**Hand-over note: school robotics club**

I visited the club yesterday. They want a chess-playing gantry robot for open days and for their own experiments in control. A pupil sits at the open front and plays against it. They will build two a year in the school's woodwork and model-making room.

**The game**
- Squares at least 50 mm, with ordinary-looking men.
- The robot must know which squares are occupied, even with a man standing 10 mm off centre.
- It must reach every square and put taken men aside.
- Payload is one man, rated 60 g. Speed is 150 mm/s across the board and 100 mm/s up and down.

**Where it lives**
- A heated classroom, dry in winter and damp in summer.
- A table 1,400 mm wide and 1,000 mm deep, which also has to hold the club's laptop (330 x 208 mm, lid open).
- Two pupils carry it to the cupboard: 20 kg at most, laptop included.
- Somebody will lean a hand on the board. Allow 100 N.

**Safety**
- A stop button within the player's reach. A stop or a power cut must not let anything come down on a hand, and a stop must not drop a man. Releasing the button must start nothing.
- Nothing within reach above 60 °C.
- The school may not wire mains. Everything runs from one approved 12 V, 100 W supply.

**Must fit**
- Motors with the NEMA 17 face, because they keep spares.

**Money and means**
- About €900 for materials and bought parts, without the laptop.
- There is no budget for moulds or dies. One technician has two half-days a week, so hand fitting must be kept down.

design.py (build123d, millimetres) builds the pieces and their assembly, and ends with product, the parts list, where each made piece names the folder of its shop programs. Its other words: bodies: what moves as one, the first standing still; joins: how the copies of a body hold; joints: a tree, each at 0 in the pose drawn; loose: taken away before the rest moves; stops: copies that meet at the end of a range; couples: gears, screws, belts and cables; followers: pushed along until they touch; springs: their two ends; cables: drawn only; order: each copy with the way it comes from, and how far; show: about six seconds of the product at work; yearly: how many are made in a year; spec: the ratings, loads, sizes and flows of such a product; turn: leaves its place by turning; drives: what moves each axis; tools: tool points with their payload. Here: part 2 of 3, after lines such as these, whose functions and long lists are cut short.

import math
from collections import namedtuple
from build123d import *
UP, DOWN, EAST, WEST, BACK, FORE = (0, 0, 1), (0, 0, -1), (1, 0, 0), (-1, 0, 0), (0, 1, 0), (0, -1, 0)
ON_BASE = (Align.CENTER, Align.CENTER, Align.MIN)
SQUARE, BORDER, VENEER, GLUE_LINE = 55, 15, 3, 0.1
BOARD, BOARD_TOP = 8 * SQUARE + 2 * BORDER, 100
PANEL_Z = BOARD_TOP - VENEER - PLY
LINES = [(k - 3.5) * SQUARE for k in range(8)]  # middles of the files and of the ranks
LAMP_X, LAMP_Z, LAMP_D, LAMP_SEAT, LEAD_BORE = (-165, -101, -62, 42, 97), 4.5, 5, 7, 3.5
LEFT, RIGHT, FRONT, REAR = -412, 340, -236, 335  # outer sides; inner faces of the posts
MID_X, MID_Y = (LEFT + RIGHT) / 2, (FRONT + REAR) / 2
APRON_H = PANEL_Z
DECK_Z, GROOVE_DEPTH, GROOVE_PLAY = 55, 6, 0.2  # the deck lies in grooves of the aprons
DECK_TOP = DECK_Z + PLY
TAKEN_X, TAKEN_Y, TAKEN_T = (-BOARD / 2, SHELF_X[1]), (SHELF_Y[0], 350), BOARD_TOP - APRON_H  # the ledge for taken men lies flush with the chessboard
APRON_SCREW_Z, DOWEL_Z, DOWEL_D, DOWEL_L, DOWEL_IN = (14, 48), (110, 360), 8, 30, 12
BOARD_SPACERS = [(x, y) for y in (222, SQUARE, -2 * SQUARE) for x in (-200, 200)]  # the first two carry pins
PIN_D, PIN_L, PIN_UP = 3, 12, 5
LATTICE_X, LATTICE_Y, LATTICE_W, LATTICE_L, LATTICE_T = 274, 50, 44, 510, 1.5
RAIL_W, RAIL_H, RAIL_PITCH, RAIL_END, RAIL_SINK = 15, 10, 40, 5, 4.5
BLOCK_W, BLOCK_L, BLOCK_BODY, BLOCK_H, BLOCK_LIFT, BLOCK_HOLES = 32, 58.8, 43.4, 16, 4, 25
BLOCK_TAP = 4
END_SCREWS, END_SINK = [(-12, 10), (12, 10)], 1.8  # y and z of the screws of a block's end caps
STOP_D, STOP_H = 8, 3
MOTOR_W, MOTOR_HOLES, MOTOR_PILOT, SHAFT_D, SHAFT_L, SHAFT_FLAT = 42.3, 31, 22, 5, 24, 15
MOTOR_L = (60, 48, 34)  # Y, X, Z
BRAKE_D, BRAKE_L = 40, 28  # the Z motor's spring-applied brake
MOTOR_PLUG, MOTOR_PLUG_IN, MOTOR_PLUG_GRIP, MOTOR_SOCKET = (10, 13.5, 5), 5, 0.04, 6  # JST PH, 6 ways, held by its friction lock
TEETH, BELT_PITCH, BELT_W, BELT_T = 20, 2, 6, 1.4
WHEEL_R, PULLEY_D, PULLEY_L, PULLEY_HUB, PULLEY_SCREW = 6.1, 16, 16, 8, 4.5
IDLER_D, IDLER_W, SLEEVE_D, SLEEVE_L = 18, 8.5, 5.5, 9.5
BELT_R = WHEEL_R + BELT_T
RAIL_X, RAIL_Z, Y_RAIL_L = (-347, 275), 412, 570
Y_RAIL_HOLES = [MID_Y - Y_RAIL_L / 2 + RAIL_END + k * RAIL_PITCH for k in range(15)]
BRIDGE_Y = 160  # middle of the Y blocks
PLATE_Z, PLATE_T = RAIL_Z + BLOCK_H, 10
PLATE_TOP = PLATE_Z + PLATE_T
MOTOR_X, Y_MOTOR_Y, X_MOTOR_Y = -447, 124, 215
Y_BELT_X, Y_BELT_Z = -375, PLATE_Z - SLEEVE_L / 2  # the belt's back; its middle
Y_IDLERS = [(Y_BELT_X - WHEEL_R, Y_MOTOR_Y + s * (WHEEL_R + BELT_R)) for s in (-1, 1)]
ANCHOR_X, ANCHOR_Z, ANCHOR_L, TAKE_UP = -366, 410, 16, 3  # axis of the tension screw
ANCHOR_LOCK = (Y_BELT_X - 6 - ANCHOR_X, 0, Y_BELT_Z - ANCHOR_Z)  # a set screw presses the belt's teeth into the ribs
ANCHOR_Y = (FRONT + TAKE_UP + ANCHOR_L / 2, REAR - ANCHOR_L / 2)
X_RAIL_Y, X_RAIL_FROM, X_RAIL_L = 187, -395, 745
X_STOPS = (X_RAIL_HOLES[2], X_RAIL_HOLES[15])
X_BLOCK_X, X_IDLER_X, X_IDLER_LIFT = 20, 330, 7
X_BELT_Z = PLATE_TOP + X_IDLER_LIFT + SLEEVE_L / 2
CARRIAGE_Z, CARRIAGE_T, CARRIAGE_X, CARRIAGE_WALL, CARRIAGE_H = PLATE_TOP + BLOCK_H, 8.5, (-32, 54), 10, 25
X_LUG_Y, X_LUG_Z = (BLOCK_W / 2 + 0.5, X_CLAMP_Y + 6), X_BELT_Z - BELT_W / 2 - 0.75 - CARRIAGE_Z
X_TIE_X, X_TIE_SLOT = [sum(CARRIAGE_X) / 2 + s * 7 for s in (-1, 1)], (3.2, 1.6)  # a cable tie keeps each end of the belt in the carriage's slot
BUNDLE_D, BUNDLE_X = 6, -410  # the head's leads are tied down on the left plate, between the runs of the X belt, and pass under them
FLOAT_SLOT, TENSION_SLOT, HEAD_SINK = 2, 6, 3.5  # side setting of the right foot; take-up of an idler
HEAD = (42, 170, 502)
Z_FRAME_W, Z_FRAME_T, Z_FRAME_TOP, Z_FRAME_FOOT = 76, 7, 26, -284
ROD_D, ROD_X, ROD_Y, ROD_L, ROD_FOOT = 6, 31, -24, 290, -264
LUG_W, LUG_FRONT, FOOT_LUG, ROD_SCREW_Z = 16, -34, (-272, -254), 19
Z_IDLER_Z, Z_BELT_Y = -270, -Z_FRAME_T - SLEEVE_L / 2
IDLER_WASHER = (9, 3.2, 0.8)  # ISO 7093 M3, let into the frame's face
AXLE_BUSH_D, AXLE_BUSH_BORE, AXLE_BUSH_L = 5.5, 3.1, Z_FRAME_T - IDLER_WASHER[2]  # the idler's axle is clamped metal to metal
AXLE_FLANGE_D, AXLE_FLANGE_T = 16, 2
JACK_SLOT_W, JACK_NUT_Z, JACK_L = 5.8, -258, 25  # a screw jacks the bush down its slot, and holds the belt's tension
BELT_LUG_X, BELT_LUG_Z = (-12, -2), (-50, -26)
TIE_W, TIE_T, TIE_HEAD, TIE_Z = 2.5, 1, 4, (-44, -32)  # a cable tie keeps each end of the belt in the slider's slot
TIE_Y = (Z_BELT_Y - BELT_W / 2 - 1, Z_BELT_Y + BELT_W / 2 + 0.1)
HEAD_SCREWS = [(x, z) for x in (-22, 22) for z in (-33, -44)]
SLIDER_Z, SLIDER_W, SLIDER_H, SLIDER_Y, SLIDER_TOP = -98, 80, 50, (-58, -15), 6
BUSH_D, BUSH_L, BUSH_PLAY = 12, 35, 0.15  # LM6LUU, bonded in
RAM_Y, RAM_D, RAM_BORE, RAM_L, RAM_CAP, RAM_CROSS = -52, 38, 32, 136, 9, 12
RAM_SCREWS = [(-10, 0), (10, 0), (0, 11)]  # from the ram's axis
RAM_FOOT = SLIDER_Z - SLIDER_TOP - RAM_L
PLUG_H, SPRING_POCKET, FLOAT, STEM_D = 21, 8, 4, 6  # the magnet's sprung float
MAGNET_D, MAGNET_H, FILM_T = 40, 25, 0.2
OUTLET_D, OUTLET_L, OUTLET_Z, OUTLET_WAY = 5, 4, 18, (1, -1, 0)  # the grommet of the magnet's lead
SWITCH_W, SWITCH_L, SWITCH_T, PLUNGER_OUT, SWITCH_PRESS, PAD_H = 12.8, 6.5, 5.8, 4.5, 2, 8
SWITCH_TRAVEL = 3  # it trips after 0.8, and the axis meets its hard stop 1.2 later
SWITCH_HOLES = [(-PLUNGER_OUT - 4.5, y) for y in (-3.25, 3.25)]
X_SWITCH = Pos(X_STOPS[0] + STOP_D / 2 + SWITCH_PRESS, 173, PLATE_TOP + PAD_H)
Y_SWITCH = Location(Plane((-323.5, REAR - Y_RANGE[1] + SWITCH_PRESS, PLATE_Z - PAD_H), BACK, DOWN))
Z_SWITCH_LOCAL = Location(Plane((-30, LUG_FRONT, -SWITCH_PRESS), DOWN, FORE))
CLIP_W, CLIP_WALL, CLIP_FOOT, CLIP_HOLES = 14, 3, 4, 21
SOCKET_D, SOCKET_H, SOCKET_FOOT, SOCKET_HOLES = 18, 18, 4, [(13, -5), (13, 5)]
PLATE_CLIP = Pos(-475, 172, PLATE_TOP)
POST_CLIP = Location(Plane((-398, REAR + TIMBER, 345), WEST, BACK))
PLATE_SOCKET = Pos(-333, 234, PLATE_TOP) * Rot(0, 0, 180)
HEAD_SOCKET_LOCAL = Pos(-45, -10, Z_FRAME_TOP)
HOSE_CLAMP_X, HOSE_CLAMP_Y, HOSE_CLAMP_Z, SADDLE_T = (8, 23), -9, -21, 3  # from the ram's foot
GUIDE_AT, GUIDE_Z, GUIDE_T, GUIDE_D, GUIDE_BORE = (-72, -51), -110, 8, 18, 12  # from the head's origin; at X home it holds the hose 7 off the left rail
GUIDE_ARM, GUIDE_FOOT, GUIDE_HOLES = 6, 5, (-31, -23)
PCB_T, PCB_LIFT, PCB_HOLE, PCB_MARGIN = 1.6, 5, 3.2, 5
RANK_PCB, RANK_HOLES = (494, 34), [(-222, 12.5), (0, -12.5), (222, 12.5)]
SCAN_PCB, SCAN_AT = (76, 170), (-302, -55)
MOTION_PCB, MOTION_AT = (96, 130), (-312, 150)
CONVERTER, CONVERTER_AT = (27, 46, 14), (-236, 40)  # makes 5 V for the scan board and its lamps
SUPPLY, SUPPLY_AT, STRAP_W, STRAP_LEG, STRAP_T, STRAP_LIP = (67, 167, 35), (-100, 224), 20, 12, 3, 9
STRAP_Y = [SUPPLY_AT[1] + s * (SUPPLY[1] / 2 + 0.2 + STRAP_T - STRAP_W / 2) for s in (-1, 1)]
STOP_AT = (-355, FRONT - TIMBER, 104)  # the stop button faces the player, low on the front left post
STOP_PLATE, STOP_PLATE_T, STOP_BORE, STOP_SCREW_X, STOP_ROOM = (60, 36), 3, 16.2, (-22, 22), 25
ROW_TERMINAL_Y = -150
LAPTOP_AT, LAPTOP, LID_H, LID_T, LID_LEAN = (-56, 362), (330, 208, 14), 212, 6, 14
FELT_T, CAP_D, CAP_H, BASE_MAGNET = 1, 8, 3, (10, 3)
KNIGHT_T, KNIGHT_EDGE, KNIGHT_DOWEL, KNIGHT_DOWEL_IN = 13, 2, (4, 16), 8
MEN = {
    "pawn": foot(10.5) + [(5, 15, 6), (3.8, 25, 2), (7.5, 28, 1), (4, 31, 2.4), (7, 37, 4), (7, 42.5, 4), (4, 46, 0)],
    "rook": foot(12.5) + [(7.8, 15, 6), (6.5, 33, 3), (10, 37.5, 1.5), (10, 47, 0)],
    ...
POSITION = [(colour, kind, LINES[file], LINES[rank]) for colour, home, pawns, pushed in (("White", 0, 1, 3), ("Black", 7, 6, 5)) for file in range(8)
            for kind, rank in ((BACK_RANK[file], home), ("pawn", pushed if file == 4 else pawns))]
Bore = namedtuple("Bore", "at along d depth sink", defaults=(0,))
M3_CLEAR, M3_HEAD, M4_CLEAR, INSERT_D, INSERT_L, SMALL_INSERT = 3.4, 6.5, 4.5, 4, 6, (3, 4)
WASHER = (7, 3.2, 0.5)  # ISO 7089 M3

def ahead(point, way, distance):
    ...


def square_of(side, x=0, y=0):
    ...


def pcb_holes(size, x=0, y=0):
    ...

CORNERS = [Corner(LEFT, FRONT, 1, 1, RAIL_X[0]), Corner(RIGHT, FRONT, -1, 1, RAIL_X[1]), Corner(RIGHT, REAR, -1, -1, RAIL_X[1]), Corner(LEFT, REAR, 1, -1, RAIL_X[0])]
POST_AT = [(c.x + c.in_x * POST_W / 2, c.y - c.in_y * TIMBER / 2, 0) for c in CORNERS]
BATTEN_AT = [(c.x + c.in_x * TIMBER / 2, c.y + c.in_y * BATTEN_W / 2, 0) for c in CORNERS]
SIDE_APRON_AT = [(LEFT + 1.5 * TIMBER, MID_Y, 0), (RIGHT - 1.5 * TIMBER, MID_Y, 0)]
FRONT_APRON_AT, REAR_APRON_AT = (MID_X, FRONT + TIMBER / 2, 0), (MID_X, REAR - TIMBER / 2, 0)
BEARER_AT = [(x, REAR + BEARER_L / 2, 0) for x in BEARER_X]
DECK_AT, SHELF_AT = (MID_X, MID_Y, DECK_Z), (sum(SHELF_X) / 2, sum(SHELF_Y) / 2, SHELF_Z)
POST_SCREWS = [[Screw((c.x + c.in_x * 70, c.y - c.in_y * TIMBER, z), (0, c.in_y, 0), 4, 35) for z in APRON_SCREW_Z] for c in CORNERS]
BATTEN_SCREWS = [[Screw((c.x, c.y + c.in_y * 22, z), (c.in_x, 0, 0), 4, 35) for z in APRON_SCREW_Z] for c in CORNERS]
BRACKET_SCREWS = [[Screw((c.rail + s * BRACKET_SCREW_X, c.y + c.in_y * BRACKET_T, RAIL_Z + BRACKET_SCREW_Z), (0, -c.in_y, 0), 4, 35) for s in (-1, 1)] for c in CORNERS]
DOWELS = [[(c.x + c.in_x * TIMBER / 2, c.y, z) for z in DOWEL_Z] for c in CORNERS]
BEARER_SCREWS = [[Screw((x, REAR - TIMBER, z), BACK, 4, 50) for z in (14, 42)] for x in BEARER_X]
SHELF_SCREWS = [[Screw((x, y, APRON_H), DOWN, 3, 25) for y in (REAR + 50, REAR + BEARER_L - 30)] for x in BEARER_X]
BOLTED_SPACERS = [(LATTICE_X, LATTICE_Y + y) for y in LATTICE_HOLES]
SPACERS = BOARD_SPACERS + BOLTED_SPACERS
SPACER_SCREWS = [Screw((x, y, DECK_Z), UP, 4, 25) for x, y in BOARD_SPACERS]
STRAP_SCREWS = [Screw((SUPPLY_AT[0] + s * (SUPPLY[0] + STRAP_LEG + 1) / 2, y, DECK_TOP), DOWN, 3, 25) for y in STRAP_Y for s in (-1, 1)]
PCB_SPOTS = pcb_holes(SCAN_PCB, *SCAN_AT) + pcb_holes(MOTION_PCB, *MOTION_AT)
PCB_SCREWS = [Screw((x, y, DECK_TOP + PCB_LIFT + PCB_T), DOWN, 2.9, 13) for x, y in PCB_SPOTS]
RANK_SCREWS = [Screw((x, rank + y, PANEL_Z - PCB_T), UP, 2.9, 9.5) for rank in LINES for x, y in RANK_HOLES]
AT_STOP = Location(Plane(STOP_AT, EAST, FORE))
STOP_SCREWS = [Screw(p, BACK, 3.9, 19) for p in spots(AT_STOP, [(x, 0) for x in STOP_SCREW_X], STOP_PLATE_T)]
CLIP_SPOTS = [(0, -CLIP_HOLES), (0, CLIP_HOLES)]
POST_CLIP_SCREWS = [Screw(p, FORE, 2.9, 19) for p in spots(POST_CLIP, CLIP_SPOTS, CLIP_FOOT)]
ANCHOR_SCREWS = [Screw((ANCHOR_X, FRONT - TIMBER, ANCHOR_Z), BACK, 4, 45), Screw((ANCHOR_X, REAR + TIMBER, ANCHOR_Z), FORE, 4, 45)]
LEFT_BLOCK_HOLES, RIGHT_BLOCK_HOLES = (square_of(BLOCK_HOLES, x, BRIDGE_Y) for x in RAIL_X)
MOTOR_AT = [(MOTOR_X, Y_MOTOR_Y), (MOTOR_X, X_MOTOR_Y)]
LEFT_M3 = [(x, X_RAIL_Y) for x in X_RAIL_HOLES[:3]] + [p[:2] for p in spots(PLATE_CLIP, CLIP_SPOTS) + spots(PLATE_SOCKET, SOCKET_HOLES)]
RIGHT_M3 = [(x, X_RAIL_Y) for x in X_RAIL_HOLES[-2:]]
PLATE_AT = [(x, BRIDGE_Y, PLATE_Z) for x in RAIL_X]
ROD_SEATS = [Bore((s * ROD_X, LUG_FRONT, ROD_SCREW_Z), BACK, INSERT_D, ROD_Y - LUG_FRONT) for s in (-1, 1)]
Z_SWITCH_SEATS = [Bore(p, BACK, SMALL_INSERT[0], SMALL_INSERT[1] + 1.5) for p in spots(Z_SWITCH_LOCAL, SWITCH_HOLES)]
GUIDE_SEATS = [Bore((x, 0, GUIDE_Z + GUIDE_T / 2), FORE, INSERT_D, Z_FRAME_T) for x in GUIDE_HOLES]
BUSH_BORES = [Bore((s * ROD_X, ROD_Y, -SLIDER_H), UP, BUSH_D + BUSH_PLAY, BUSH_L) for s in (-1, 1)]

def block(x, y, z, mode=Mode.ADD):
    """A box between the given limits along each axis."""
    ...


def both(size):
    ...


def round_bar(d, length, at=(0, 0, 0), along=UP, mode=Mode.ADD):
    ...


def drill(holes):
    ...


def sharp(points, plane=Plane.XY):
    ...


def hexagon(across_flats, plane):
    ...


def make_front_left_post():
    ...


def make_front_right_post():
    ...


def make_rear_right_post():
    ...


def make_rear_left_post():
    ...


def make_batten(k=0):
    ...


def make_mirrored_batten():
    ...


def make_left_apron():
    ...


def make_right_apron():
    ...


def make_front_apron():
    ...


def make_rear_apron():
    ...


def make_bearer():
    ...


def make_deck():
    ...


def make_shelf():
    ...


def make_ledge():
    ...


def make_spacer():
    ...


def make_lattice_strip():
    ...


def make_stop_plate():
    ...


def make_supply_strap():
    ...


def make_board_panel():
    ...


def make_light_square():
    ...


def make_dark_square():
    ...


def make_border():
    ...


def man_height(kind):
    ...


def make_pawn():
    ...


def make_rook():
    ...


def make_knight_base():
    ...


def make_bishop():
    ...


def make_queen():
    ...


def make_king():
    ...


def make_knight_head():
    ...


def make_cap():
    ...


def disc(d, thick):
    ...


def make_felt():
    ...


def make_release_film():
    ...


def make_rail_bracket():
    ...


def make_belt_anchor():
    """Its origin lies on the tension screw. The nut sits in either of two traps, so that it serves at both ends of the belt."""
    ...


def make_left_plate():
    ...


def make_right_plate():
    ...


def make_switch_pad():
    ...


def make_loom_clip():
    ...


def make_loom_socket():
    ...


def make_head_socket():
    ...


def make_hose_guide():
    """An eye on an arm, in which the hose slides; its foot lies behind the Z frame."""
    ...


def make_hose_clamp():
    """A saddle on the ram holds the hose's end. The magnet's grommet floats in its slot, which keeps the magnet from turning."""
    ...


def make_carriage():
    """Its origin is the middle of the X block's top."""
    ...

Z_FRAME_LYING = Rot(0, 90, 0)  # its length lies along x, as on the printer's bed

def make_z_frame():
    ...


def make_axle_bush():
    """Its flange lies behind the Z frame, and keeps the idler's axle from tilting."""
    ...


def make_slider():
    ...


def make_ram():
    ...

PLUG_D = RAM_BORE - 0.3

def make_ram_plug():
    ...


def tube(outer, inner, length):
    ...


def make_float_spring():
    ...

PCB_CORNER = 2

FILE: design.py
def circuit_board(size, holes):
    with BuildPart() as board:
        with BuildSketch():
            RectangleRounded(*size, PCB_CORNER)
            with Locations(*holes):
                Circle(PCB_HOLE / 2, mode=Mode.SUBTRACT)
        extrude(amount=PCB_T)
    return board.part


def make_rank_board():
    return circuit_board(RANK_PCB, RANK_HOLES)


def make_scan_board():
    return circuit_board(SCAN_PCB, pcb_holes(SCAN_PCB))


def make_motion_board():
    return circuit_board(MOTION_PCB, pcb_holes(MOTION_PCB))


# Bought units

def rail_section(play, plane):
    """MGN15, with a ball groove in each flank."""
    w = RAIL_W / 2 + play
    flank = [(w, 0), (w, 5.5 + play), (w - 1, 6.3 + play), (w - 1, 7.7 - play), (w, 8.5 - play), (w, RAIL_H + play)]
    return sharp(flank + [(-u, v) for u, v in reversed(flank)], plane)


def make_rail(length):
    with BuildPart() as rail:
        extrude(rail_section(0, Plane.YZ), amount=length, dir=EAST)
        drill([Bore((x, 0, RAIL_H), DOWN, d, depth) for x in range(RAIL_END, length, RAIL_PITCH) for d, depth in ((3.5, RAIL_H), (6, RAIL_SINK))])
    return rail.part


def make_block():
    with BuildPart() as body:
        block(both(BLOCK_BODY), both(BLOCK_W), (BLOCK_LIFT, BLOCK_H))
        chamfer(body.edges().filter_by(Axis.X), 0.5)
        extrude(rail_section(0.03, Plane.YZ), amount=BLOCK_L, both=True, mode=Mode.SUBTRACT)
        drill([Bore((x, y, BLOCK_H), DOWN, 3, BLOCK_TAP) for x, y in square_of(BLOCK_HOLES)])
        drill([Bore((s * BLOCK_BODY / 2, y, z), (-s, 0, 0), 2, 6) for s in (-1, 1) for y, z in END_SCREWS])
    return body.part


def make_block_end():
    with BuildPart() as end:
        block((BLOCK_BODY / 2, BLOCK_L / 2), both(BLOCK_W - 0.4), (BLOCK_LIFT, BLOCK_H - 0.3))
        chamfer(end.edges().filter_by(Axis.X), 0.8)
        extrude(rail_section(0.1, Plane.YZ), amount=BLOCK_L, both=True, mode=Mode.SUBTRACT)
        drill([Bore((BLOCK_L / 2, y, z), WEST, d, depth) for y, z in END_SCREWS for d, depth in ((2.2, BLOCK_L / 2), (4.4, END_SINK))])
    return end.part


ROTOR_D, MOTOR_CAP, MOTOR_TAP = 26, 9, 4.5


def make_stepper(length, brake=0):
    """NEMA 17 face on z = 0, the socket for its lead toward -x; a brake of the given length sits on its rear cap."""
    with BuildPart() as motor:
        for z, thick, corner in ((0, MOTOR_CAP, 4), (-MOTOR_CAP, length - 2 * MOTOR_CAP, 6), (MOTOR_CAP - length, MOTOR_CAP, 4)):
            with BuildSketch(Plane.XY.offset(z)) as section:
                Rectangle(MOTOR_W, MOTOR_W)
                chamfer(section.vertices(), corner)
            extrude(amount=-thick)
        round_bar(MOTOR_PILOT, 2)
        mouth, middle = -MOTOR_W / 2 - MOTOR_SOCKET, MOTOR_CAP / 2 - length
        block((mouth, -MOTOR_W / 2), both(16), (-length, MOTOR_CAP - length))
        block((mouth, mouth + MOTOR_PLUG_IN), both(MOTOR_PLUG[1]), [middle + z for z in both(MOTOR_PLUG[2] - MOTOR_PLUG_GRIP)], Mode.SUBTRACT)
        drill([Bore((0, 0, 2), DOWN, SHAFT_D + 0.1, length + 2), Bore((0, 0, -MOTOR_CAP + 1), DOWN, ROTOR_D + 0.4, length - 2 * MOTOR_CAP + 2)])
        drill([Bore((x, y, 0), DOWN, 3, MOTOR_TAP) for x, y in square_of(MOTOR_HOLES)] + [Bore((x, y, -length), UP, 5.5, 1.5) for x, y in square_of(MOTOR_HOLES)])
        if brake:
            round_bar(BRAKE_D, brake, (0, 0, -length), DOWN)
            chamfer(motor.edges().filter_by(GeomType.CIRCLE).sort_by(Axis.Z)[0], 1)
    return motor.part


def make_motor_plug():
    with BuildPart() as plug:
        Box(*MOTOR_PLUG, align=(Align.MAX, Align.CENTER, Align.CENTER))
    return plug.part


def make_rotor(length):
    with BuildPart() as rotor:
        round_bar(SHAFT_D, length + SHAFT_L - 1, (0, 0, 1 - length))
        chamfer(rotor.edges().filter_by(GeomType.CIRCLE), 0.3)
        round_bar(ROTOR_D, length - 2 * MOTOR_CAP + 1.8, (0, 0, -MOTOR_CAP + 0.9), DOWN)
        block((SHAFT_D / 2 - 0.5, SHAFT_D), both(SHAFT_D), (SHAFT_L - SHAFT_FLAT, SHAFT_L), Mode.SUBTRACT)
    return rotor.part


def make_pulley():
    """GT2, 20 teeth, from the hub's end at z = 0."""
    with BuildPart() as pulley:
        with BuildSketch():
            Circle(WHEEL_R)
            with PolarLocations(WHEEL_R - 0.15, TEETH):
                Circle(0.6, mode=Mode.SUBTRACT)
        extrude(amount=PULLEY_L)
        round_bar(PULLEY_D, PULLEY_HUB)
        round_bar(PULLEY_D, 1, (0, 0, PULLEY_L), DOWN)
        drill([Bore((0, 0, 0), UP, SHAFT_D, PULLEY_L, SHAFT_D + 0.6), Bore((0, 0, PULLEY_SCREW), EAST, 3, PULLEY_D)])
    return pulley.part


def make_idler():
    with BuildPart() as idler:
        lift = (SLEEVE_L - IDLER_W) / 2
        round_bar(2 * WHEEL_R, IDLER_W, (0, 0, lift))
        for z in (lift, lift + IDLER_W - 1):
            round_bar(IDLER_D, 1, (0, 0, z))
        round_bar(SLEEVE_D + 0.1, SLEEVE_L, mode=Mode.SUBTRACT)
    return idler.part


def make_belt(centres):
    """An open belt whose ends meet in the clamp, drawn closed and without its teeth"""
    with BuildPart() as belt:
        with BuildSketch():
            with Locations((centres / 2, 0)):
                SlotCenterToCenter(centres, 2 * BELT_R)
                SlotCenterToCenter(centres, 2 * WHEEL_R, mode=Mode.SUBTRACT)
        extrude(amount=BELT_W / 2, both=True)
    return belt.part


def make_y_belt():
    with BuildPart() as belt:
        block((0, BELT_T), (FRONT + TAKE_UP, REAR), both(BELT_W))
    return belt.part


def make_y_belt_loop():
    """The bight of the Y belt that goes round the idlers and the motor's pulley, and travels with the bridge."""
    reach, side = Y_IDLERS[0][0] - MOTOR_X, WHEEL_R + BELT_R
    with BuildPart() as loop:
        with BuildSketch():
            with Locations((reach, -side), (reach, side)):
                Circle(BELT_R)
                Circle(WHEEL_R, mode=Mode.SUBTRACT)
            with Locations((reach, 0)):
                Rectangle(WHEEL_R, 2 * side, align=(Align.MIN, Align.CENTER), mode=Mode.INTERSECT)
            with BuildSketch(mode=Mode.PRIVATE) as hairpin:
                with Locations((reach, 0)):
                    SlotCenterToCenter(2 * reach, 2 * BELT_R)
                    SlotCenterToCenter(2 * reach, 2 * WHEEL_R, mode=Mode.SUBTRACT)
                Rectangle(2 * reach, 2 * side, mode=Mode.INTERSECT)
            add(hairpin.sketch)
        extrude(amount=BELT_W / 2, both=True)
    return loop.part


def make_belt_tie():
    (left, right), (front, back) = BELT_LUG_X, TIE_Y
    with BuildPart() as tie:
        block((left - TIE_T, right + TIE_T), (front - TIE_T, back + TIE_T), both(TIE_W))
        block((left - TIE_HEAD, left), (front, front + TIE_HEAD), both(TIE_HEAD))
        block(BELT_LUG_X, TIE_Y, both(TIE_W), Mode.SUBTRACT)
    return tie.part


def make_x_belt_tie():
    front, back = X_LUG_Y[0] + X_TIE_SLOT[1], X_LUG_Y[1]
    with BuildPart() as tie:
        block(both(TIE_W), (front - TIE_T, back + TIE_T), (X_LUG_Z - TIE_T, CARRIAGE_T + TIE_T))
        block(both(TIE_HEAD), (back - TIE_HEAD, back), (CARRIAGE_T, CARRIAGE_T + TIE_HEAD))
        block(both(TIE_W), (front, back), (X_LUG_Z, CARRIAGE_T), Mode.SUBTRACT)
    return tie.part


def make_bundle_tie():
    """Its origin lies on the plate's underside."""
    r, middle = BUNDLE_D / 2, PLATE_T + BUNDLE_D / 2
    with BuildPart() as tie:
        for grow, mode in ((TIE_T, Mode.ADD), (0, Mode.SUBTRACT)):
            block(both(BUNDLE_D + 2 * grow), both(TIE_W), (-grow, middle), mode)
            round_bar(2 * (r + grow), TIE_W, (0, -TIE_W / 2, middle), BACK, mode)
        block(both(TIE_HEAD), both(TIE_HEAD), (-TIE_HEAD, 0))
    return tie.part


def make_rod():
    with BuildPart() as rod:
        round_bar(ROD_D, ROD_L)
        chamfer(rod.edges().filter_by(GeomType.CIRCLE), 0.5)
    return rod.part


def make_electromagnet():
    with BuildPart() as magnet:
        round_bar(MAGNET_D, MAGNET_H)
        chamfer(magnet.edges().filter_by(GeomType.CIRCLE), 0.6)
        with BuildSketch():
            Circle(MAGNET_D / 2 - 3)
            Circle(9, mode=Mode.SUBTRACT)
        extrude(amount=0.5, mode=Mode.SUBTRACT)  # the potted coil lies back from the poles
        round_bar(OUTLET_D, MAGNET_D / 2 + OUTLET_L, (0, 0, OUTLET_Z), OUTLET_WAY)
        drill([Bore((0, 0, MAGNET_H), DOWN, 5, 12)])
    return magnet.part


def make_shoulder_screw():
    """ISO 7379, from the shoulder at z = 0."""
    with BuildPart() as stem:
        round_bar(STEM_D, FLOAT + PLUG_H)
        round_bar(10, 4.5, (0, 0, FLOAT + PLUG_H))
        round_bar(5, 9.5, along=DOWN)
        extrude(hexagon(3, Plane.XY.offset(FLOAT + PLUG_H + 4.5)), amount=-2.5, mode=Mode.SUBTRACT)
    return stem.part


def make_switch():
    with BuildPart() as switch:
        block((-PLUNGER_OUT - SWITCH_L, -PLUNGER_OUT), both(SWITCH_W), (0, SWITCH_T))
        for y in (-5, 5):
            block((-PLUNGER_OUT - SWITCH_L - 3, -PLUNGER_OUT - SWITCH_L), (y - 0.3, y + 0.3), (2, 3.8))  # terminal
        drill([Bore((x, y, 0), UP, 2.2, SWITCH_T) for x, y in SWITCH_HOLES] + [Bore((-PLUNGER_OUT, 0, SWITCH_T / 2), WEST, 2.6, SWITCH_TRAVEL + 2.5)])
    return switch.part


def make_plunger():
    with BuildPart() as plunger:
        round_bar(2.5, PLUNGER_OUT + 2.5, (0, 0, SWITCH_T / 2), WEST)
    return plunger.part


def make_supply():
    with BuildPart() as supply:
        Box(*SUPPLY)
        fillet(supply.edges().filter_by(Axis.Y), 5)
        with BuildSketch(Plane.XZ.offset(-SUPPLY[1] / 2)):  # inlet IEC 60320 C8
            SlotOverall(18.5, 8.2)
        extrude(amount=15.5, mode=Mode.SUBTRACT)
    return supply.part


def make_converter():
    with BuildPart() as converter:
        Box(*CONVERTER, align=ON_BASE)
        fillet(converter.edges().filter_by(Axis.Z), 2)
    return converter.part


def make_stop_button():
    """16 mm panel mount; the panel's face is z = 0."""
    with BuildPart() as button:
        round_bar(30, 9, (0, 0, 12))
        fillet(button.edges().sort_by(Axis.Z)[-1], 5)
        round_bar(20, 5)
        round_bar(14, 12)
        round_bar(16, 12, along=DOWN)
        round_bar(15, 26, along=DOWN)
        for x in (-4, 4):
            block((x - 0.3, x + 0.3), both(2.8), (-33, -26))  # terminal
    return button.part


def make_row_terminal():
    with BuildPart() as terminal:
        Box(26, 40, 9, align=ON_BASE)
        with Locations((0, 0, 9)):
            with GridLocations(0, 4.2, 1, 9):
                Box(16, 3.2, 2, align=ON_BASE)
    return terminal.part


LAMP_LEADS = both(2.5)


def make_lamp():
    with BuildPart() as lamp:
        round_bar(4, LAMP_SEAT + 2)
        fillet(lamp.edges().sort_by(Axis.Z)[-1], 1.9)
        round_bar(LAMP_D, LAMP_SEAT)
        for x in LAMP_LEADS:
            block((x - 0.25, x + 0.25), both(0.5), (-4, 0))
    return lamp.part


LID = Plane((0, LAPTOP[1], LAPTOP[2] - 4), EAST, (0, -math.cos(math.radians(LID_LEAN)), math.sin(math.radians(LID_LEAN))))
SCREEN = (LAPTOP[0] - 16, LID_H - 30)


def make_laptop():
    width, depth, thick = LAPTOP
    with BuildPart() as laptop:
        with BuildSketch():
            RectangleRounded(width, depth, 6, align=(Align.CENTER, Align.MIN))
        extrude(amount=thick)
        with BuildSketch(LID):
            RectangleRounded(width, LID_H, 6, align=(Align.CENTER, Align.MIN))
        extrude(amount=LID_T)
        with BuildSketch(LID.offset(LID_T)):
            with Locations((0, LID_H / 2 + 6)):
                Rectangle(*SCREEN)
        extrude(amount=-1, mode=Mode.SUBTRACT)
        block(both(292), (78, 190), (thick - 1.5, thick), Mode.SUBTRACT)
        block(both(105), (8, 68), (thick - 0.5, thick), Mode.SUBTRACT)  # touch pad
        with Locations((0, 134, thick - 1.5)):
            with GridLocations(19, 18.4, 15, 6):
                Box(16, 15.4, 1.5, align=ON_BASE)
    return laptop.part


def make_laptop_screen():
    with BuildPart() as screen:
        with BuildSketch(LID.offset(LID_T)):
            with Locations((0, LID_H / 2 + 6)):
                Rectangle(*SCREEN)
        extrude(amount=-1)
    return screen.part


# Standard parts

HEADS = {"ISO4762": {3: (5.5, 3, 2.5), 4: (7, 4, 3)}, "ISO7380": {3: (5.7, 1.65, 2)}, "ISO7045": {2: (4, 1.6, 0)}, "TAPPING": {2.9: (5.5, 2.4, 0), 3.9: (7.4, 3.2, 0)}}  # across, high, key
NUTS = {3: (5.5, 2.4), 4: (7, 3.2)}


def make_screw(name):
    kind, size = name.split()
    d, length = map(float, size.lstrip("M").split("x"))
    r, key = d / 2, 0
    point = [(0, -length), (0.15, -length), (r, 1.2 * d - length)] if kind == "WOOD" else [(0, -length), (0.3, -length), (r, 0.8 * d - length)] if kind == "TAPPING" else [(0, -length), (0.77 * r, -length), (r, 0.12 * d - length)]
    if kind == "WOOD":
        top, head = 0, [(r, -r), (d, 0), (0, 0)]
    elif kind == "ISO4026":
        top, key, head = 0, r, [(r, 0), (0, 0)]
    else:
        across, top, key = HEADS[kind][d]
        crown = [(across / 2, 0.9 * top), (0.45 * across, top)] if kind == "ISO4762" else [(across / 2, 0.3 * top), (0.4 * across, 0.7 * top), (0.24 * across, top)]
        head = [(r, 0), (across / 2, 0), *crown, (0, top)]
    with BuildPart() as screw:
        revolve(sharp(point + head, Plane.XZ), Axis.Z)
        with BuildSketch(Plane.XY.offset(top)):
            if key:
                RegularPolygon(key / 2, 6, major_radius=False)
            else:
                Rectangle(0.9 * d, 0.2 * d)
                Rectangle(0.2 * d, 0.9 * d)
        extrude(amount=-0.4 * d, mode=Mode.SUBTRACT)
    return screw.part


def make_nut(d, collar=0):
    across, high = NUTS[d]
    with BuildPart() as nut:
        extrude(hexagon(across, Plane.XY), amount=high)
        if collar:
            round_bar(across - 0.4, high + collar)
        round_bar(d, high + collar, mode=Mode.SUBTRACT)
    return nut.part


def make_insert(d=INSERT_D, length=INSERT_L):
    with BuildPart() as insert:
        round_bar(d, length, along=DOWN)
        round_bar(d - 1, length, along=DOWN, mode=Mode.SUBTRACT)
    return insert.part


def make_dowel(d, length):
    with BuildPart() as dowel:
        round_bar(d, length)
        chamfer(dowel.edges().filter_by(GeomType.CIRCLE), d / 10)
    return dowel.part


# Where the copies stand

def facing(at, way):
    """A place whose z axis points the given way."""
    return Location(Plane(at, z_dir=way))


def driven(screws):
    return [facing(s.at, ahead((0, 0, 0), s.way, -1)) for s in screws]


def upright(points, z, way=UP):
    return [facing((p[0], p[1], z), way) for p in points]


AT_HEAD = Pos(*HEAD)
AT_SLIDER, AT_RAM = AT_HEAD * Pos(0, 0, SLIDER_Z), AT_HEAD * Pos(0, RAM_Y, RAM_FOOT)
Z_SWITCH, HEAD_SOCKET = AT_HEAD * Z_SWITCH_LOCAL, AT_HEAD * HEAD_SOCKET_LOCAL
Y_BLOCKS = [Pos(x, BRIDGE_Y, RAIL_Z) * Rot(0, 0, 90) for x in RAIL_X]
X_BLOCK = Pos(X_BLOCK_X, X_RAIL_Y, PLATE_TOP)
BLOCK_ENDS = [b * Rot(0, 0, a) for b in (*Y_BLOCKS, X_BLOCK) for a in (180, 0)]
BRACKETS = [Pos(c.rail, c.y, RAIL_Z) * Rot(0, 0, 90 - 90 * c.in_y) for c in CORNERS]
MOTORS = [Location(Plane((*MOTOR_AT[0], PLATE_TOP), EAST, DOWN)), Pos(*MOTOR_AT[1], PLATE_Z), Location(Plane(HEAD, DOWN, FORE))]  # Y, X, Z
HUB_OUT, HUB_IN = Pos(0, 0, PULLEY_L) * Rot(180, 0, 0), Pos(0, 0, 0)
PULLEYS = [motor * Pos(0, 0, wall + 0.5) * hub for motor, wall, hub in zip(MOTORS, (PLATE_T, PLATE_T, Z_FRAME_T), (HUB_OUT, HUB_IN, HUB_OUT))]
MOTOR_PLUGS = [motor * Pos(MOTOR_PLUG_IN - MOTOR_SOCKET - MOTOR_W / 2, 0, MOTOR_CAP / 2 - length) for motor, length in zip(MOTORS, MOTOR_L)]
IDLERS = [*upright(Y_IDLERS, PLATE_Z, DOWN), Pos(X_IDLER_X, X_MOTOR_Y, PLATE_TOP + X_IDLER_LIFT), AT_HEAD * facing((0, -Z_FRAME_T, Z_IDLER_Z), FORE)]
ANCHOR_LOCKS = [Pos(ANCHOR_X, y, ANCHOR_Z) * facing(ANCHOR_LOCK, WEST) for y in ANCHOR_Y]
SWITCHES = [X_SWITCH, Y_SWITCH, Z_SWITCH]
Y_STOPS = [(x, y) for y in (Y_RAIL_HOLES[1], Y_RAIL_HOLES[-1]) for x in RAIL_X]
Y_RAIL_SCREWS = [(x, y) for y in (Y_RAIL_HOLES[0], Y_RAIL_HOLES[-2]) for x in RAIL_X]
STOPS = upright(Y_STOPS, RAIL_Z + RAIL_H) + upright([(x, X_RAIL_Y) for x in X_STOPS], PLATE_TOP + RAIL_H)
SQUARES = {shade: [Pos(x, y, BOARD_TOP - VENEER) for i, x in enumerate(LINES) for j, y in enumerate(LINES) if (i + j) % 2 == shade] for shade in (0, 1)}
LAMPS = [Location(Plane((x, LAMP_SEAT - BOARD / 2, PANEL_Z + LAMP_Z), EAST, FORE)) for x in LAMP_X]
MAN_Z = BOARD_TOP + FELT_T
KNIGHTS = [(colour, x, y, MAN_Z + MEN["knight"][-1][1]) for colour, kind, x, y in POSITION if kind == "knight"]


def men(colour, kind):
    return [Pos(x, y, MAN_Z) for c, k, x, y in POSITION if (c, k) == (colour, kind)]


def knight_heads(colour):
    return [Location(Plane((x, y, z), *((BACK, EAST) if colour == "White" else (FORE, WEST)))) for c, x, y, z in KNIGHTS if c == colour]


SCREWS = {  # piece: standard size, places
    "Post screw": ("WOOD 4x35", driven(sum(POST_SCREWS + BATTEN_SCREWS, []))),
    "Bracket screw": ("WOOD 4x35", driven(sum(BRACKET_SCREWS, []))),
    "Bearer screw": ("WOOD 4x50", driven(sum(BEARER_SCREWS, []))),
    "Shelf screw": ("WOOD 3x25", driven(sum(SHELF_SCREWS, []))),
    "Strap screw": ("WOOD 3x25", driven(STRAP_SCREWS)),
    "Spacer screw": ("WOOD 4x25", driven(SPACER_SCREWS)),
    "Board screw": ("TAPPING 2.9x13", driven(PCB_SCREWS)),
    "Rank board screw": ("TAPPING 2.9x9.5", driven(RANK_SCREWS)),
    "Stop plate screw": ("TAPPING 3.9x19", driven(STOP_SCREWS)),
    "Spacer bolt": ("ISO4762 M3x40", upright(BOLTED_SPACERS, APRON_H + LATTICE_T)),
    "Post clip screw": ("TAPPING 2.9x19", driven(POST_CLIP_SCREWS)),
    "Tension screw": ("ISO4762 M4x45", [p * Pos(0, 0, 0.8) for p in driven(ANCHOR_SCREWS)]),
    "Anchor set screw": ("ISO4026 M3x6", ANCHOR_LOCKS),
    "Rail screw": ("ISO4762 M3x12", upright(Y_RAIL_SCREWS, RAIL_Z + RAIL_H - RAIL_SINK) + upright(LEFT_M3[:2] + RIGHT_M3, PLATE_TOP + RAIL_H - RAIL_SINK)),
    "Stop screw": ("ISO7380 M3x20", [p * Pos(0, 0, STOP_H) for p in STOPS]),
    "Block screw": ("ISO4762 M3x10", upright(LEFT_BLOCK_HOLES + RIGHT_BLOCK_HOLES, PLATE_TOP - HEAD_SINK)),
    "End cap screw": ("ISO7045 M2x10", [end * facing((BLOCK_L / 2 - END_SINK, y, z), EAST) for end in BLOCK_ENDS for y, z in END_SCREWS]),
    "Motor screw": ("ISO4762 M3x14", [m * Pos(x, y, PLATE_T) for m in MOTORS[:2] for x, y in square_of(MOTOR_HOLES)]),
    "Z motor screw": ("ISO4762 M3x10", [MOTORS[2] * Pos(x, y, Z_FRAME_T) for x, y in square_of(MOTOR_HOLES)]),
    "Pulley set screw": ("ISO4026 M3x6", [p * facing((PULLEY_D / 2, 0, PULLEY_SCREW), EAST) for p in PULLEYS]),
    "Y idler axle": ("ISO4762 M3x25", upright(Y_IDLERS, PLATE_TOP)),
    "X idler axle": ("ISO4762 M3x30", [IDLERS[2] * Pos(0, 0, SLEEVE_L)]),
    "Z idler axle": ("ISO4762 M3x25", [IDLERS[3] * Pos(0, 0, SLEEVE_L)]),
    "Carriage screw": ("ISO4762 M3x12", upright(square_of(BLOCK_HOLES, X_BLOCK_X, X_RAIL_Y), CARRIAGE_Z + CARRIAGE_T)),
    "Head screw": ("ISO4762 M3x14", [AT_HEAD * facing((x, -Z_FRAME_T, z), FORE) for x, z in HEAD_SCREWS]),
    "Rod set screw": ("ISO4026 M3x6", [AT_HEAD * facing((s * ROD_X, ROD_Y - ROD_D / 2 - 6, ROD_SCREW_Z), FORE) for s in (-1, 1)]),
    "Ram screw": ("ISO7380 M3x12", [AT_SLIDER * Pos(x, RAM_Y + y, 0) for x, y in RAM_SCREWS]),
    "Plug screw": ("ISO7380 M3x12", [AT_RAM * facing((0, -RAM_D / 2 - SADDLE_T, RAM_CROSS), FORE)]),
    "Switch screw": ("ISO7045 M2x20", [s * Pos(x, y, SWITCH_T) for s in SWITCHES[:2] for x, y in SWITCH_HOLES]),
    "Z switch screw": ("ISO7045 M2x10", [Z_SWITCH * Pos(x, y, SWITCH_T) for x, y in SWITCH_HOLES]),
    "Loom screw": ("ISO4762 M3x10", [PLATE_CLIP * Pos(x, y, CLIP_FOOT) for x, y in CLIP_SPOTS] + [s * Pos(x, y, SOCKET_FOOT) for s in (PLATE_SOCKET, HEAD_SOCKET) for x, y in SOCKET_HOLES]),
    "Guide screw": ("ISO4762 M3x10", [AT_HEAD * facing(ahead(b.at, BACK, GUIDE_FOOT), BACK) for b in GUIDE_SEATS]),
    "Jack screw": (f"ISO4762 M3x{JACK_L}", [AT_HEAD * Pos(0, -Z_FRAME_T / 2, Z_IDLER_Z + AXLE_BUSH_D / 2 + JACK_L)]),
}
INSERTS = {
    "Bracket": [b * Pos(0, y - FRONT, 0) for b in BRACKETS for y in Y_RAIL_HOLES[:2]],
    "Carriage": [AT_HEAD * facing((x, 0, z), FORE) for x, z in HEAD_SCREWS],
    "Z frame": [HEAD_SOCKET * Pos(x, y, 0) for x, y in SOCKET_HOLES] + [AT_HEAD * facing(b.at, BACK) for b in GUIDE_SEATS],
    "Ram": [AT_RAM * Pos(x, y, RAM_L) for x, y in RAM_SCREWS],
    "Ram plug": [AT_RAM * facing((0, 0.2 - PLUG_D / 2, RAM_CROSS), FORE)],
}


def placed(shape, places):
    return [place * shape for place in places]


def screws(name):
    return placed(make_screw(SCREWS[name][0]), SCREWS[name][1])


if __name__ == "__main__":
    pawn, rook, knight_base, knight_head, bishop, queen, king = make_pawn(), make_rook(), make_knight_base(), make_knight_head(), make_bishop(), make_queen(), make_king()
    half_turn = Rot(0, 0, 180)
    assembly = Compound(children=[
        Pos(*DECK_AT) * make_deck(),  # Deck-1
        Pos(*SIDE_APRON_AT[0]) * make_left_apron(),  # Left apron-1
        Pos(*SIDE_APRON_AT[1]) * make_right_apron(),  # Right apron-1
        Pos(*FRONT_APRON_AT) * make_front_apron(),  # Front apron-1
        Pos(*REAR_APRON_AT) * make_rear_apron(),  # Rear apron-1
        Pos(*POST_AT[0]) * make_front_left_post(),  # Front left post-1
        Pos(*POST_AT[1]) * make_front_right_post(),  # Front right post-1
        Pos(*POST_AT[2]) * make_rear_right_post(),  # Rear right post-1
        Pos(*POST_AT[3]) * make_rear_left_post(),  # Rear left post-1
        *placed(make_batten(), [Pos(*BATTEN_AT[0]), Pos(*BATTEN_AT[2]) * half_turn]),  # Batten
        *placed(make_mirrored_batten(), [Pos(*BATTEN_AT[1]), Pos(*BATTEN_AT[3]) * half_turn]),  # Mirrored batten
        *placed(make_dowel(DOWEL_D, DOWEL_L), [facing(p, (0, c.in_y, 0)) * Pos(0, 0, -DOWEL_IN) for c, pair in zip(CORNERS, DOWELS) for p in pair]),  # Post dowel
        *placed(make_bearer(), [Pos(*p) for p in BEARER_AT]),  # Bearer
        Pos(*SHELF_AT) * make_shelf(),  # Shelf-1
        Pos(sum(TAKEN_X) / 2, sum(TAKEN_Y) / 2, APRON_H) * make_ledge(),  # Ledge-1
        *placed(make_spacer(), upright(SPACERS, DECK_TOP)),  # Spacer
        *placed(make_dowel(PIN_D, PIN_L), upright(BOARD_SPACERS[:2], PANEL_Z + PIN_UP - PIN_L)),  # Locating pin
        Pos(LATTICE_X, LATTICE_Y, APRON_H) * make_lattice_strip(),  # Lattice strip-1
        Pos(LATTICE_X, ROW_TERMINAL_Y, APRON_H + LATTICE_T) * make_row_terminal(),  # Row terminal-1
        Pos(*SUPPLY_AT, DECK_Z - SUPPLY[2] / 2) * make_supply(),  # Power supply-1
        *placed(make_supply_strap(), [Pos(SUPPLY_AT[0], y, DECK_Z) * Rot(0, 0, 180 * k) for k, y in enumerate(STRAP_Y)]),  # Supply strap
        AT_STOP * make_stop_plate(),  # Stop plate-1

        AT_STOP * Pos(0, 0, STOP_PLATE_T) * make_stop_button(),  # Stop button-1
        facing(STOP_AT, BACK) * tube(21, 16, 4),  # Stop button nut-1
        Pos(*SCAN_AT, DECK_TOP + PCB_LIFT) * make_scan_board(),  # Scan board-1
        Pos(*MOTION_AT, DECK_TOP + PCB_LIFT) * make_motion_board(),  # Motion board-1
        Pos(*CONVERTER_AT, DECK_TOP) * make_converter(),  # Converter-1
        *placed(tube(6, PCB_HOLE, PCB_LIFT), upright(PCB_SPOTS, DECK_TOP)),  # Board spacer
        Pos(*LAPTOP_AT, APRON_H) * make_laptop(),  # Laptop-1
        Pos(*LAPTOP_AT, APRON_H) * make_laptop_screen(),  # Laptop screen-1

        Pos(0, 0, PANEL_Z) * make_board_panel(),  # Board panel-1
        *placed(make_dark_square(), SQUARES[0]),  # Dark square
        *placed(make_light_square(), SQUARES[1]),  # Light square
        *placed(make_border(), [Rot(0, 0, 90 * k) * Pos(0, -4 * SQUARE, BOARD_TOP - VENEER) for k in range(4)]),  # Border
        *placed(make_rank_board(), [Pos(0, y, PANEL_Z - PCB_T) for y in LINES]),  # Rank board
        *placed(make_lamp(), LAMPS),  # Lamp
        *placed(pawn, men("White", "pawn")),  # White pawn
        *placed(rook, men("White", "rook")),  # White rook
        *placed(knight_base, men("White", "knight")),  # White knight base
        *placed(knight_head, knight_heads("White")),  # White knight head
        *placed(bishop, men("White", "bishop")),  # White bishop
        *placed(queen, men("White", "queen")),  # White queen
        *placed(king, men("White", "king")),  # White king
        *placed(pawn, men("Black", "pawn")),  # Black pawn
        *placed(rook, men("Black", "rook")),  # Black rook
        *placed(knight_base, men("Black", "knight")),  # Black knight base
        *placed(knight_head, knight_heads("Black")),  # Black knight head
        *placed(bishop, men("Black", "bishop")),  # Black bishop
        *placed(queen, men("Black", "queen")),  # Black queen
        *placed(king, men("Black", "king")),  # Black king
        *placed(make_dowel(*KNIGHT_DOWEL), [Pos(x, y, z - KNIGHT_DOWEL_IN) for _, x, y, z in KNIGHTS]),  # Knight dowel
        *placed(make_cap(), [Pos(x, y, MAN_Z + man_height(kind)) for _, kind, x, y in POSITION]),  # Cap
        *placed(disc(*BASE_MAGNET), [Pos(x, y, MAN_Z) for _, _, x, y in POSITION]),  # Base magnet
        *placed(make_felt(), [Pos(x, y, BOARD_TOP) for _, _, x, y in POSITION]),  # Felt

        *placed(make_rail_bracket(), BRACKETS),  # Rail bracket
        *placed(make_rail(Y_RAIL_L), [Pos(x, MID_Y - Y_RAIL_L / 2, RAIL_Z) * Rot(0, 0, 90) for x in RAIL_X]),  # Y rail
        *placed(make_block(), Y_BLOCKS),  # Y block
        *placed(make_block_end(), BLOCK_ENDS[:4]),  # Y block end
        *placed(tube(STOP_D, 3.2, STOP_H), STOPS),  # Stop bush
        *placed(make_belt_anchor(), [Pos(ANCHOR_X, y, ANCHOR_Z) for y in ANCHOR_Y]),  # Belt anchor
        *placed(tube(9, 4.3, 0.8), driven(ANCHOR_SCREWS)),  # Tension washer
        *placed(make_nut(4, 1.8), [Location(Plane((ANCHOR_X, y + s.way[1] * (ANCHOR_L / 2 - NUTS[4][1]), ANCHOR_Z), EAST, s.way)) for y, s in zip(ANCHOR_Y, ANCHOR_SCREWS)]),  # Tension nut
        Pos(Y_BELT_X, 0, Y_BELT_Z) * make_y_belt(),  # Y belt-1
        Pos(*MOTOR_AT[0], Y_BELT_Z) * make_y_belt_loop(),  # Y belt loop-1

        Pos(*PLATE_AT[0]) * make_left_plate(),  # Left plate-1
        Pos(*PLATE_AT[1]) * make_right_plate(),  # Right plate-1
        Pos(X_RAIL_FROM, X_RAIL_Y, PLATE_TOP) * make_rail(X_RAIL_L),  # X rail-1
        X_BLOCK * make_block(),  # X block-1
        *placed(make_block_end(), BLOCK_ENDS[4:]),  # X block end
        MOTORS[0] * make_stepper(MOTOR_L[0]),  # Y motor-1
        MOTORS[0] * make_rotor(MOTOR_L[0]),  # Y rotor-1
        MOTORS[1] * make_stepper(MOTOR_L[1]),  # X motor-1
        MOTORS[1] * make_rotor(MOTOR_L[1]),  # X rotor-1
        *placed(make_pulley(), PULLEYS),  # Pulley
        *placed(make_idler(), IDLERS),  # Idler
        *placed(tube(SLEEVE_D, 3, SLEEVE_L), IDLERS),  # Idler sleeve
        Pos(X_IDLER_X, X_MOTOR_Y, PLATE_TOP) * tube(8, 3.2, X_IDLER_LIFT),  # Idler spacer-1
        *placed(make_nut(3, 1.6), [p * Pos(0, 0, SLEEVE_L) for p in IDLERS[:2]] + [AT_HEAD * facing((0, AXLE_FLANGE_T, Z_IDLER_Z), BACK)]),  # Idler lock nut
        *placed(tube(*WASHER), upright(BOLTED_SPACERS, DECK_Z, DOWN)),  # Washer
        *placed(make_nut(3), [facing((X_IDLER_X, X_MOTOR_Y, PLATE_Z), DOWN), facing((X_STOPS[1], X_RAIL_Y, PLATE_TOP), DOWN), *upright(BOLTED_SPACERS, DECK_Z - WASHER[2], DOWN)]),  # Nut
        Pos(*MOTOR_AT[1], X_BELT_Z) * make_belt(X_IDLER_X - MOTOR_X),  # X belt-1
        *placed(make_switch(), SWITCHES),  # Home switch
        *placed(make_plunger(), SWITCHES),  # Switch plunger
        *placed(make_switch_pad(), SWITCHES[:2]),  # Switch pad
        *placed(make_loom_clip(), [POST_CLIP, PLATE_CLIP]),  # Loom clip
        PLATE_SOCKET * make_loom_socket(),  # Loom socket-1
        Pos(BUNDLE_X, X_MOTOR_Y, PLATE_Z) * make_bundle_tie(),  # Bundle tie-1
        *placed(make_motor_plug(), MOTOR_PLUGS),  # Motor plug

        Pos(X_BLOCK_X, X_RAIL_Y, CARRIAGE_Z) * make_carriage(),  # Carriage-1
        *placed(make_x_belt_tie(), [Pos(X_BLOCK_X + x, X_RAIL_Y, CARRIAGE_Z) for x in X_TIE_X]),  # X belt tie
        AT_HEAD * Z_FRAME_LYING.inverse() * make_z_frame(),  # Z frame-1
        HEAD_SOCKET * make_head_socket(),  # Head socket-1
        AT_HEAD * Pos(0, 0, GUIDE_Z) * make_hose_guide(),  # Hose guide-1
        AT_HEAD * facing((0, AXLE_FLANGE_T, Z_IDLER_Z), FORE) * make_axle_bush(),  # Axle bush-1
        AT_HEAD * facing((0, -Z_FRAME_T, Z_IDLER_Z), BACK) * tube(*IDLER_WASHER),  # Idler washer-1
        AT_HEAD * Location(Plane((0, -Z_FRAME_T / 2, JACK_NUT_Z), BACK, DOWN)) * make_nut(3, 1.6),  # Jack nut-1
        MOTORS[2] * make_stepper(MOTOR_L[2], BRAKE_L),  # Z motor-1
        MOTORS[2] * make_rotor(MOTOR_L[2]),  # Z rotor-1
        MOTORS[2] * Pos(0, 0, -Z_BELT_Y) * make_belt(-Z_IDLER_Z),  # Z belt-1
        *placed(make_rod(), [AT_HEAD * Pos(s * ROD_X, ROD_Y, ROD_FOOT) for s in (-1, 1)]),  # Guide rod
        AT_SLIDER * make_slider(),  # Slider-1
        *placed(tube(BUSH_D, ROD_D + 0.04, BUSH_L), [AT_SLIDER * Pos(*b.at) for b in BUSH_BORES]),  # Ball bushing
        *placed(make_belt_tie(), [AT_SLIDER * Pos(0, 0, z) for z in TIE_Z]),  # Belt tie
        AT_RAM * make_ram(),  # Ram-1
        AT_RAM * make_hose_clamp(),  # Hose clamp-1
        AT_RAM * make_ram_plug(),  # Ram plug-1
        AT_RAM * Pos(0, 0, -FLOAT) * make_float_spring(),  # Float spring-1
        AT_RAM * Pos(0, 0, -FLOAT) * make_shoulder_screw(),  # Magnet stem-1
        AT_RAM * Pos(0, 0, -FLOAT - MAGNET_H) * make_electromagnet(),  # Electromagnet-1
        AT_RAM * Pos(0, 0, -FLOAT - MAGNET_H - FILM_T) * make_release_film(),  # Release film-1

        *placed(make_insert(), sum(INSERTS.values(), [])),  # Insert
        *placed(make_insert(), [AT_HEAD * facing(b.at, FORE) for b in ROD_SEATS]),  # Rod insert
        *placed(make_insert(*SMALL_INSERT), [AT_HEAD * facing(b.at, FORE) for b in Z_SWITCH_SEATS]),  # Switch insert
        *placed(make_insert(), ANCHOR_LOCKS),  # Anchor insert
        *screws("Post screw"),  # Post screw
        *screws("Bracket screw"),  # Bracket screw
        *screws("Bearer screw"),  # Bearer screw
        *screws("Shelf screw"),  # Shelf screw
        *screws("Strap screw"),  # Strap screw
        *screws("Spacer screw"),  # Spacer screw
        *screws("Board screw"),  # Board screw
        *screws("Rank board screw"),  # Rank board screw
        *screws("Stop plate screw"),  # Stop plate screw
        *screws("Spacer bolt"),  # Spacer bolt
        *screws("Post clip screw"),  # Post clip screw
        *screws("Tension screw"),  # Tension screw
        *screws("Anchor set screw"),  # Anchor set screw
        *screws("Rail screw"),  # Rail screw
        *screws("Stop screw"),  # Stop screw
        *screws("Block screw"),  # Block screw
        *screws("End cap screw"),  # End cap screw
        *screws("Motor screw"),  # Motor screw
        *screws("Z motor screw"),  # Z motor screw
        *screws("Pulley set screw"),  # Pulley set screw
        *screws("Y idler axle"),  # Y idler axle
        *screws("X idler axle"),  # X idler axle
        *screws("Z idler axle"),  # Z idler axle
        *screws("Carriage screw"),  # Carriage screw
        *screws("Head screw"),  # Head screw
        *screws("Rod set screw"),  # Rod set screw
        *screws("Ram screw"),  # Ram screw
        *screws("Plug screw"),  # Plug screw
        *screws("Switch screw"),  # Switch screw
        *screws("Z switch screw"),  # Z switch screw
        *screws("Loom screw"),  # Loom screw
        *screws("Guide screw"),  # Guide screw
        *screws("Jack screw"),  # Jack screw
    ])


def each(piece, *numbers):
    return [f"{piece}-{n}" for n in numbers]


def run(piece, first, last):
    return each(piece, *range(first, last + 1))


def every(*names):
    return [copy for name in names for copy in run(name, 1, len(SCREWS[name][1]))]


def made(name, material, finish):
    return {name: {"folder": name.lower().replace(" ", "_"), "material": material, "finish": finish}}


def bought(name, what, material, finish, grams=None, threads=None):
    return {name: {"bought": what, "material": material, "finish": finish, **({"grams": grams} if grams else {}), **({"threads": threads} if threads else {})}}


def thread(d, pitch, start, end, male=False):
    return {"male": male, "d": d, "pitch": pitch, "from": list(start), "to": list(end)}


def put(copies, way=UP, travel=40):
    return {"put": [copies] if isinstance(copies, str) else copies, "from": list(way), "travel": travel}


def group(name, steps, way=UP, travel=60):
    return [{"group": name, "steps": steps}, put("@" + name, way, travel)]


def first(copies):
    return {"put": [copies] if isinstance(copies, str) else copies}


def hinge(name, on, place):
    return {"name": name, "type": "hinge", "on": on, "moves": name, "at": list(place.position), "axis": [round(v) for v in Plane(place).z_dir]}


def slide(name, on, moves, at, axis, span):
    return {"name": name, "type": "slide", "on": on, "moves": moves, "at": list(at), "axis": [round(v) for v in axis], "range": list(span)}


def cable(d, finish, *stations):
    """Stations are (body, point); the cable passes each toward the next, unless a direction is given third."""
    points = [Vector(s[1]) for s in stations]
    ways = [Vector(s[2]) if len(s) > 2 else points[min(k + 1, len(points) - 1)] - points[max(k - 1, 0)] for k, s in enumerate(stations)]
    return {"d": d, "finish": finish, "through": [[s[0], list(p), list(w.normalized())] for s, p, w in zip(stations, points, ways)]}


def on(body, *stations):
    return [(body, *s) if isinstance(s[0], tuple) else (body, s) for s in stations]


YELLOW, BLACK, GREY_BLUE, RED = "#f0a010 plastic", "#1c1c1e plastic", "#77839c plastic", "#b01e32 plastic"
STEEL, ALUMINIUM, RUBBER = "stainless steel 304", "aluminium 6061-T6", "rubber CR"
Y_GUIDE, X_GUIDE = (f"MGN15H profile rail {length} long with ball block" for length in (Y_RAIL_L, X_RAIL_L))
Y_MOTOR, X_MOTOR = "NEMA 17 stepper motor 42 x 60, 0.65 N m, 2.1 A", "NEMA 17 stepper motor 42 x 48, 0.59 N m, 2 A"
Z_MOTOR = "NEMA 17 stepper motor 42 x 34, 0.28 N m, 1.3 A, with power-off brake 0.25 N m, 12 V 3 W"
IDLER, SWITCH, HOST = "GT2 idler pulley 18 x 8.5 on two ball bearings, bore 3", "subminiature limit switch, normally closed, long-stroke spring plunger, 3 mm travel", "laptop computer 14 inch"
Y_BELT, STOP_BUTTON = "GT2 toothed belt 6 wide, 2 mm pitch, open, 716 long", "emergency stop button 16 mm, latching, normally closed, 5 A"
BLOCK_THREADS = [thread(3, 0.5, (x, y, BLOCK_H), (x, y, BLOCK_H - BLOCK_TAP)) for x, y in square_of(BLOCK_HOLES)] + [
    thread(2, 0.4, (s * BLOCK_BODY / 2, y, z), (s * (BLOCK_BODY / 2 - 6), y, z)) for s in (-1, 1) for y, z in END_SCREWS]
MOTOR_THREADS = [thread(3, 0.5, (x, y, 0), (x, y, -MOTOR_TAP)) for x, y in square_of(MOTOR_HOLES)]
POSTS = ["Front left post", "Front right post", "Rear right post", "Rear left post"]
BATTENS = ["Batten-1", "Mirrored batten-1", "Batten-2", "Mirrored batten-2"]
FRAME_INSERTS = each("Rod insert", 1, 2) + each("Switch insert", 1, 2)
INSERT_HOSTS = each("Rail bracket", 1, 1, 2, 2, 3, 3, 4, 4) + [f"{name}-1" for name in list(INSERTS)[1:] for _ in INSERTS[name]]
MAN_PIECES = ["pawn", "rook", "knight base", "knight head", "bishop", "queen", "king"]
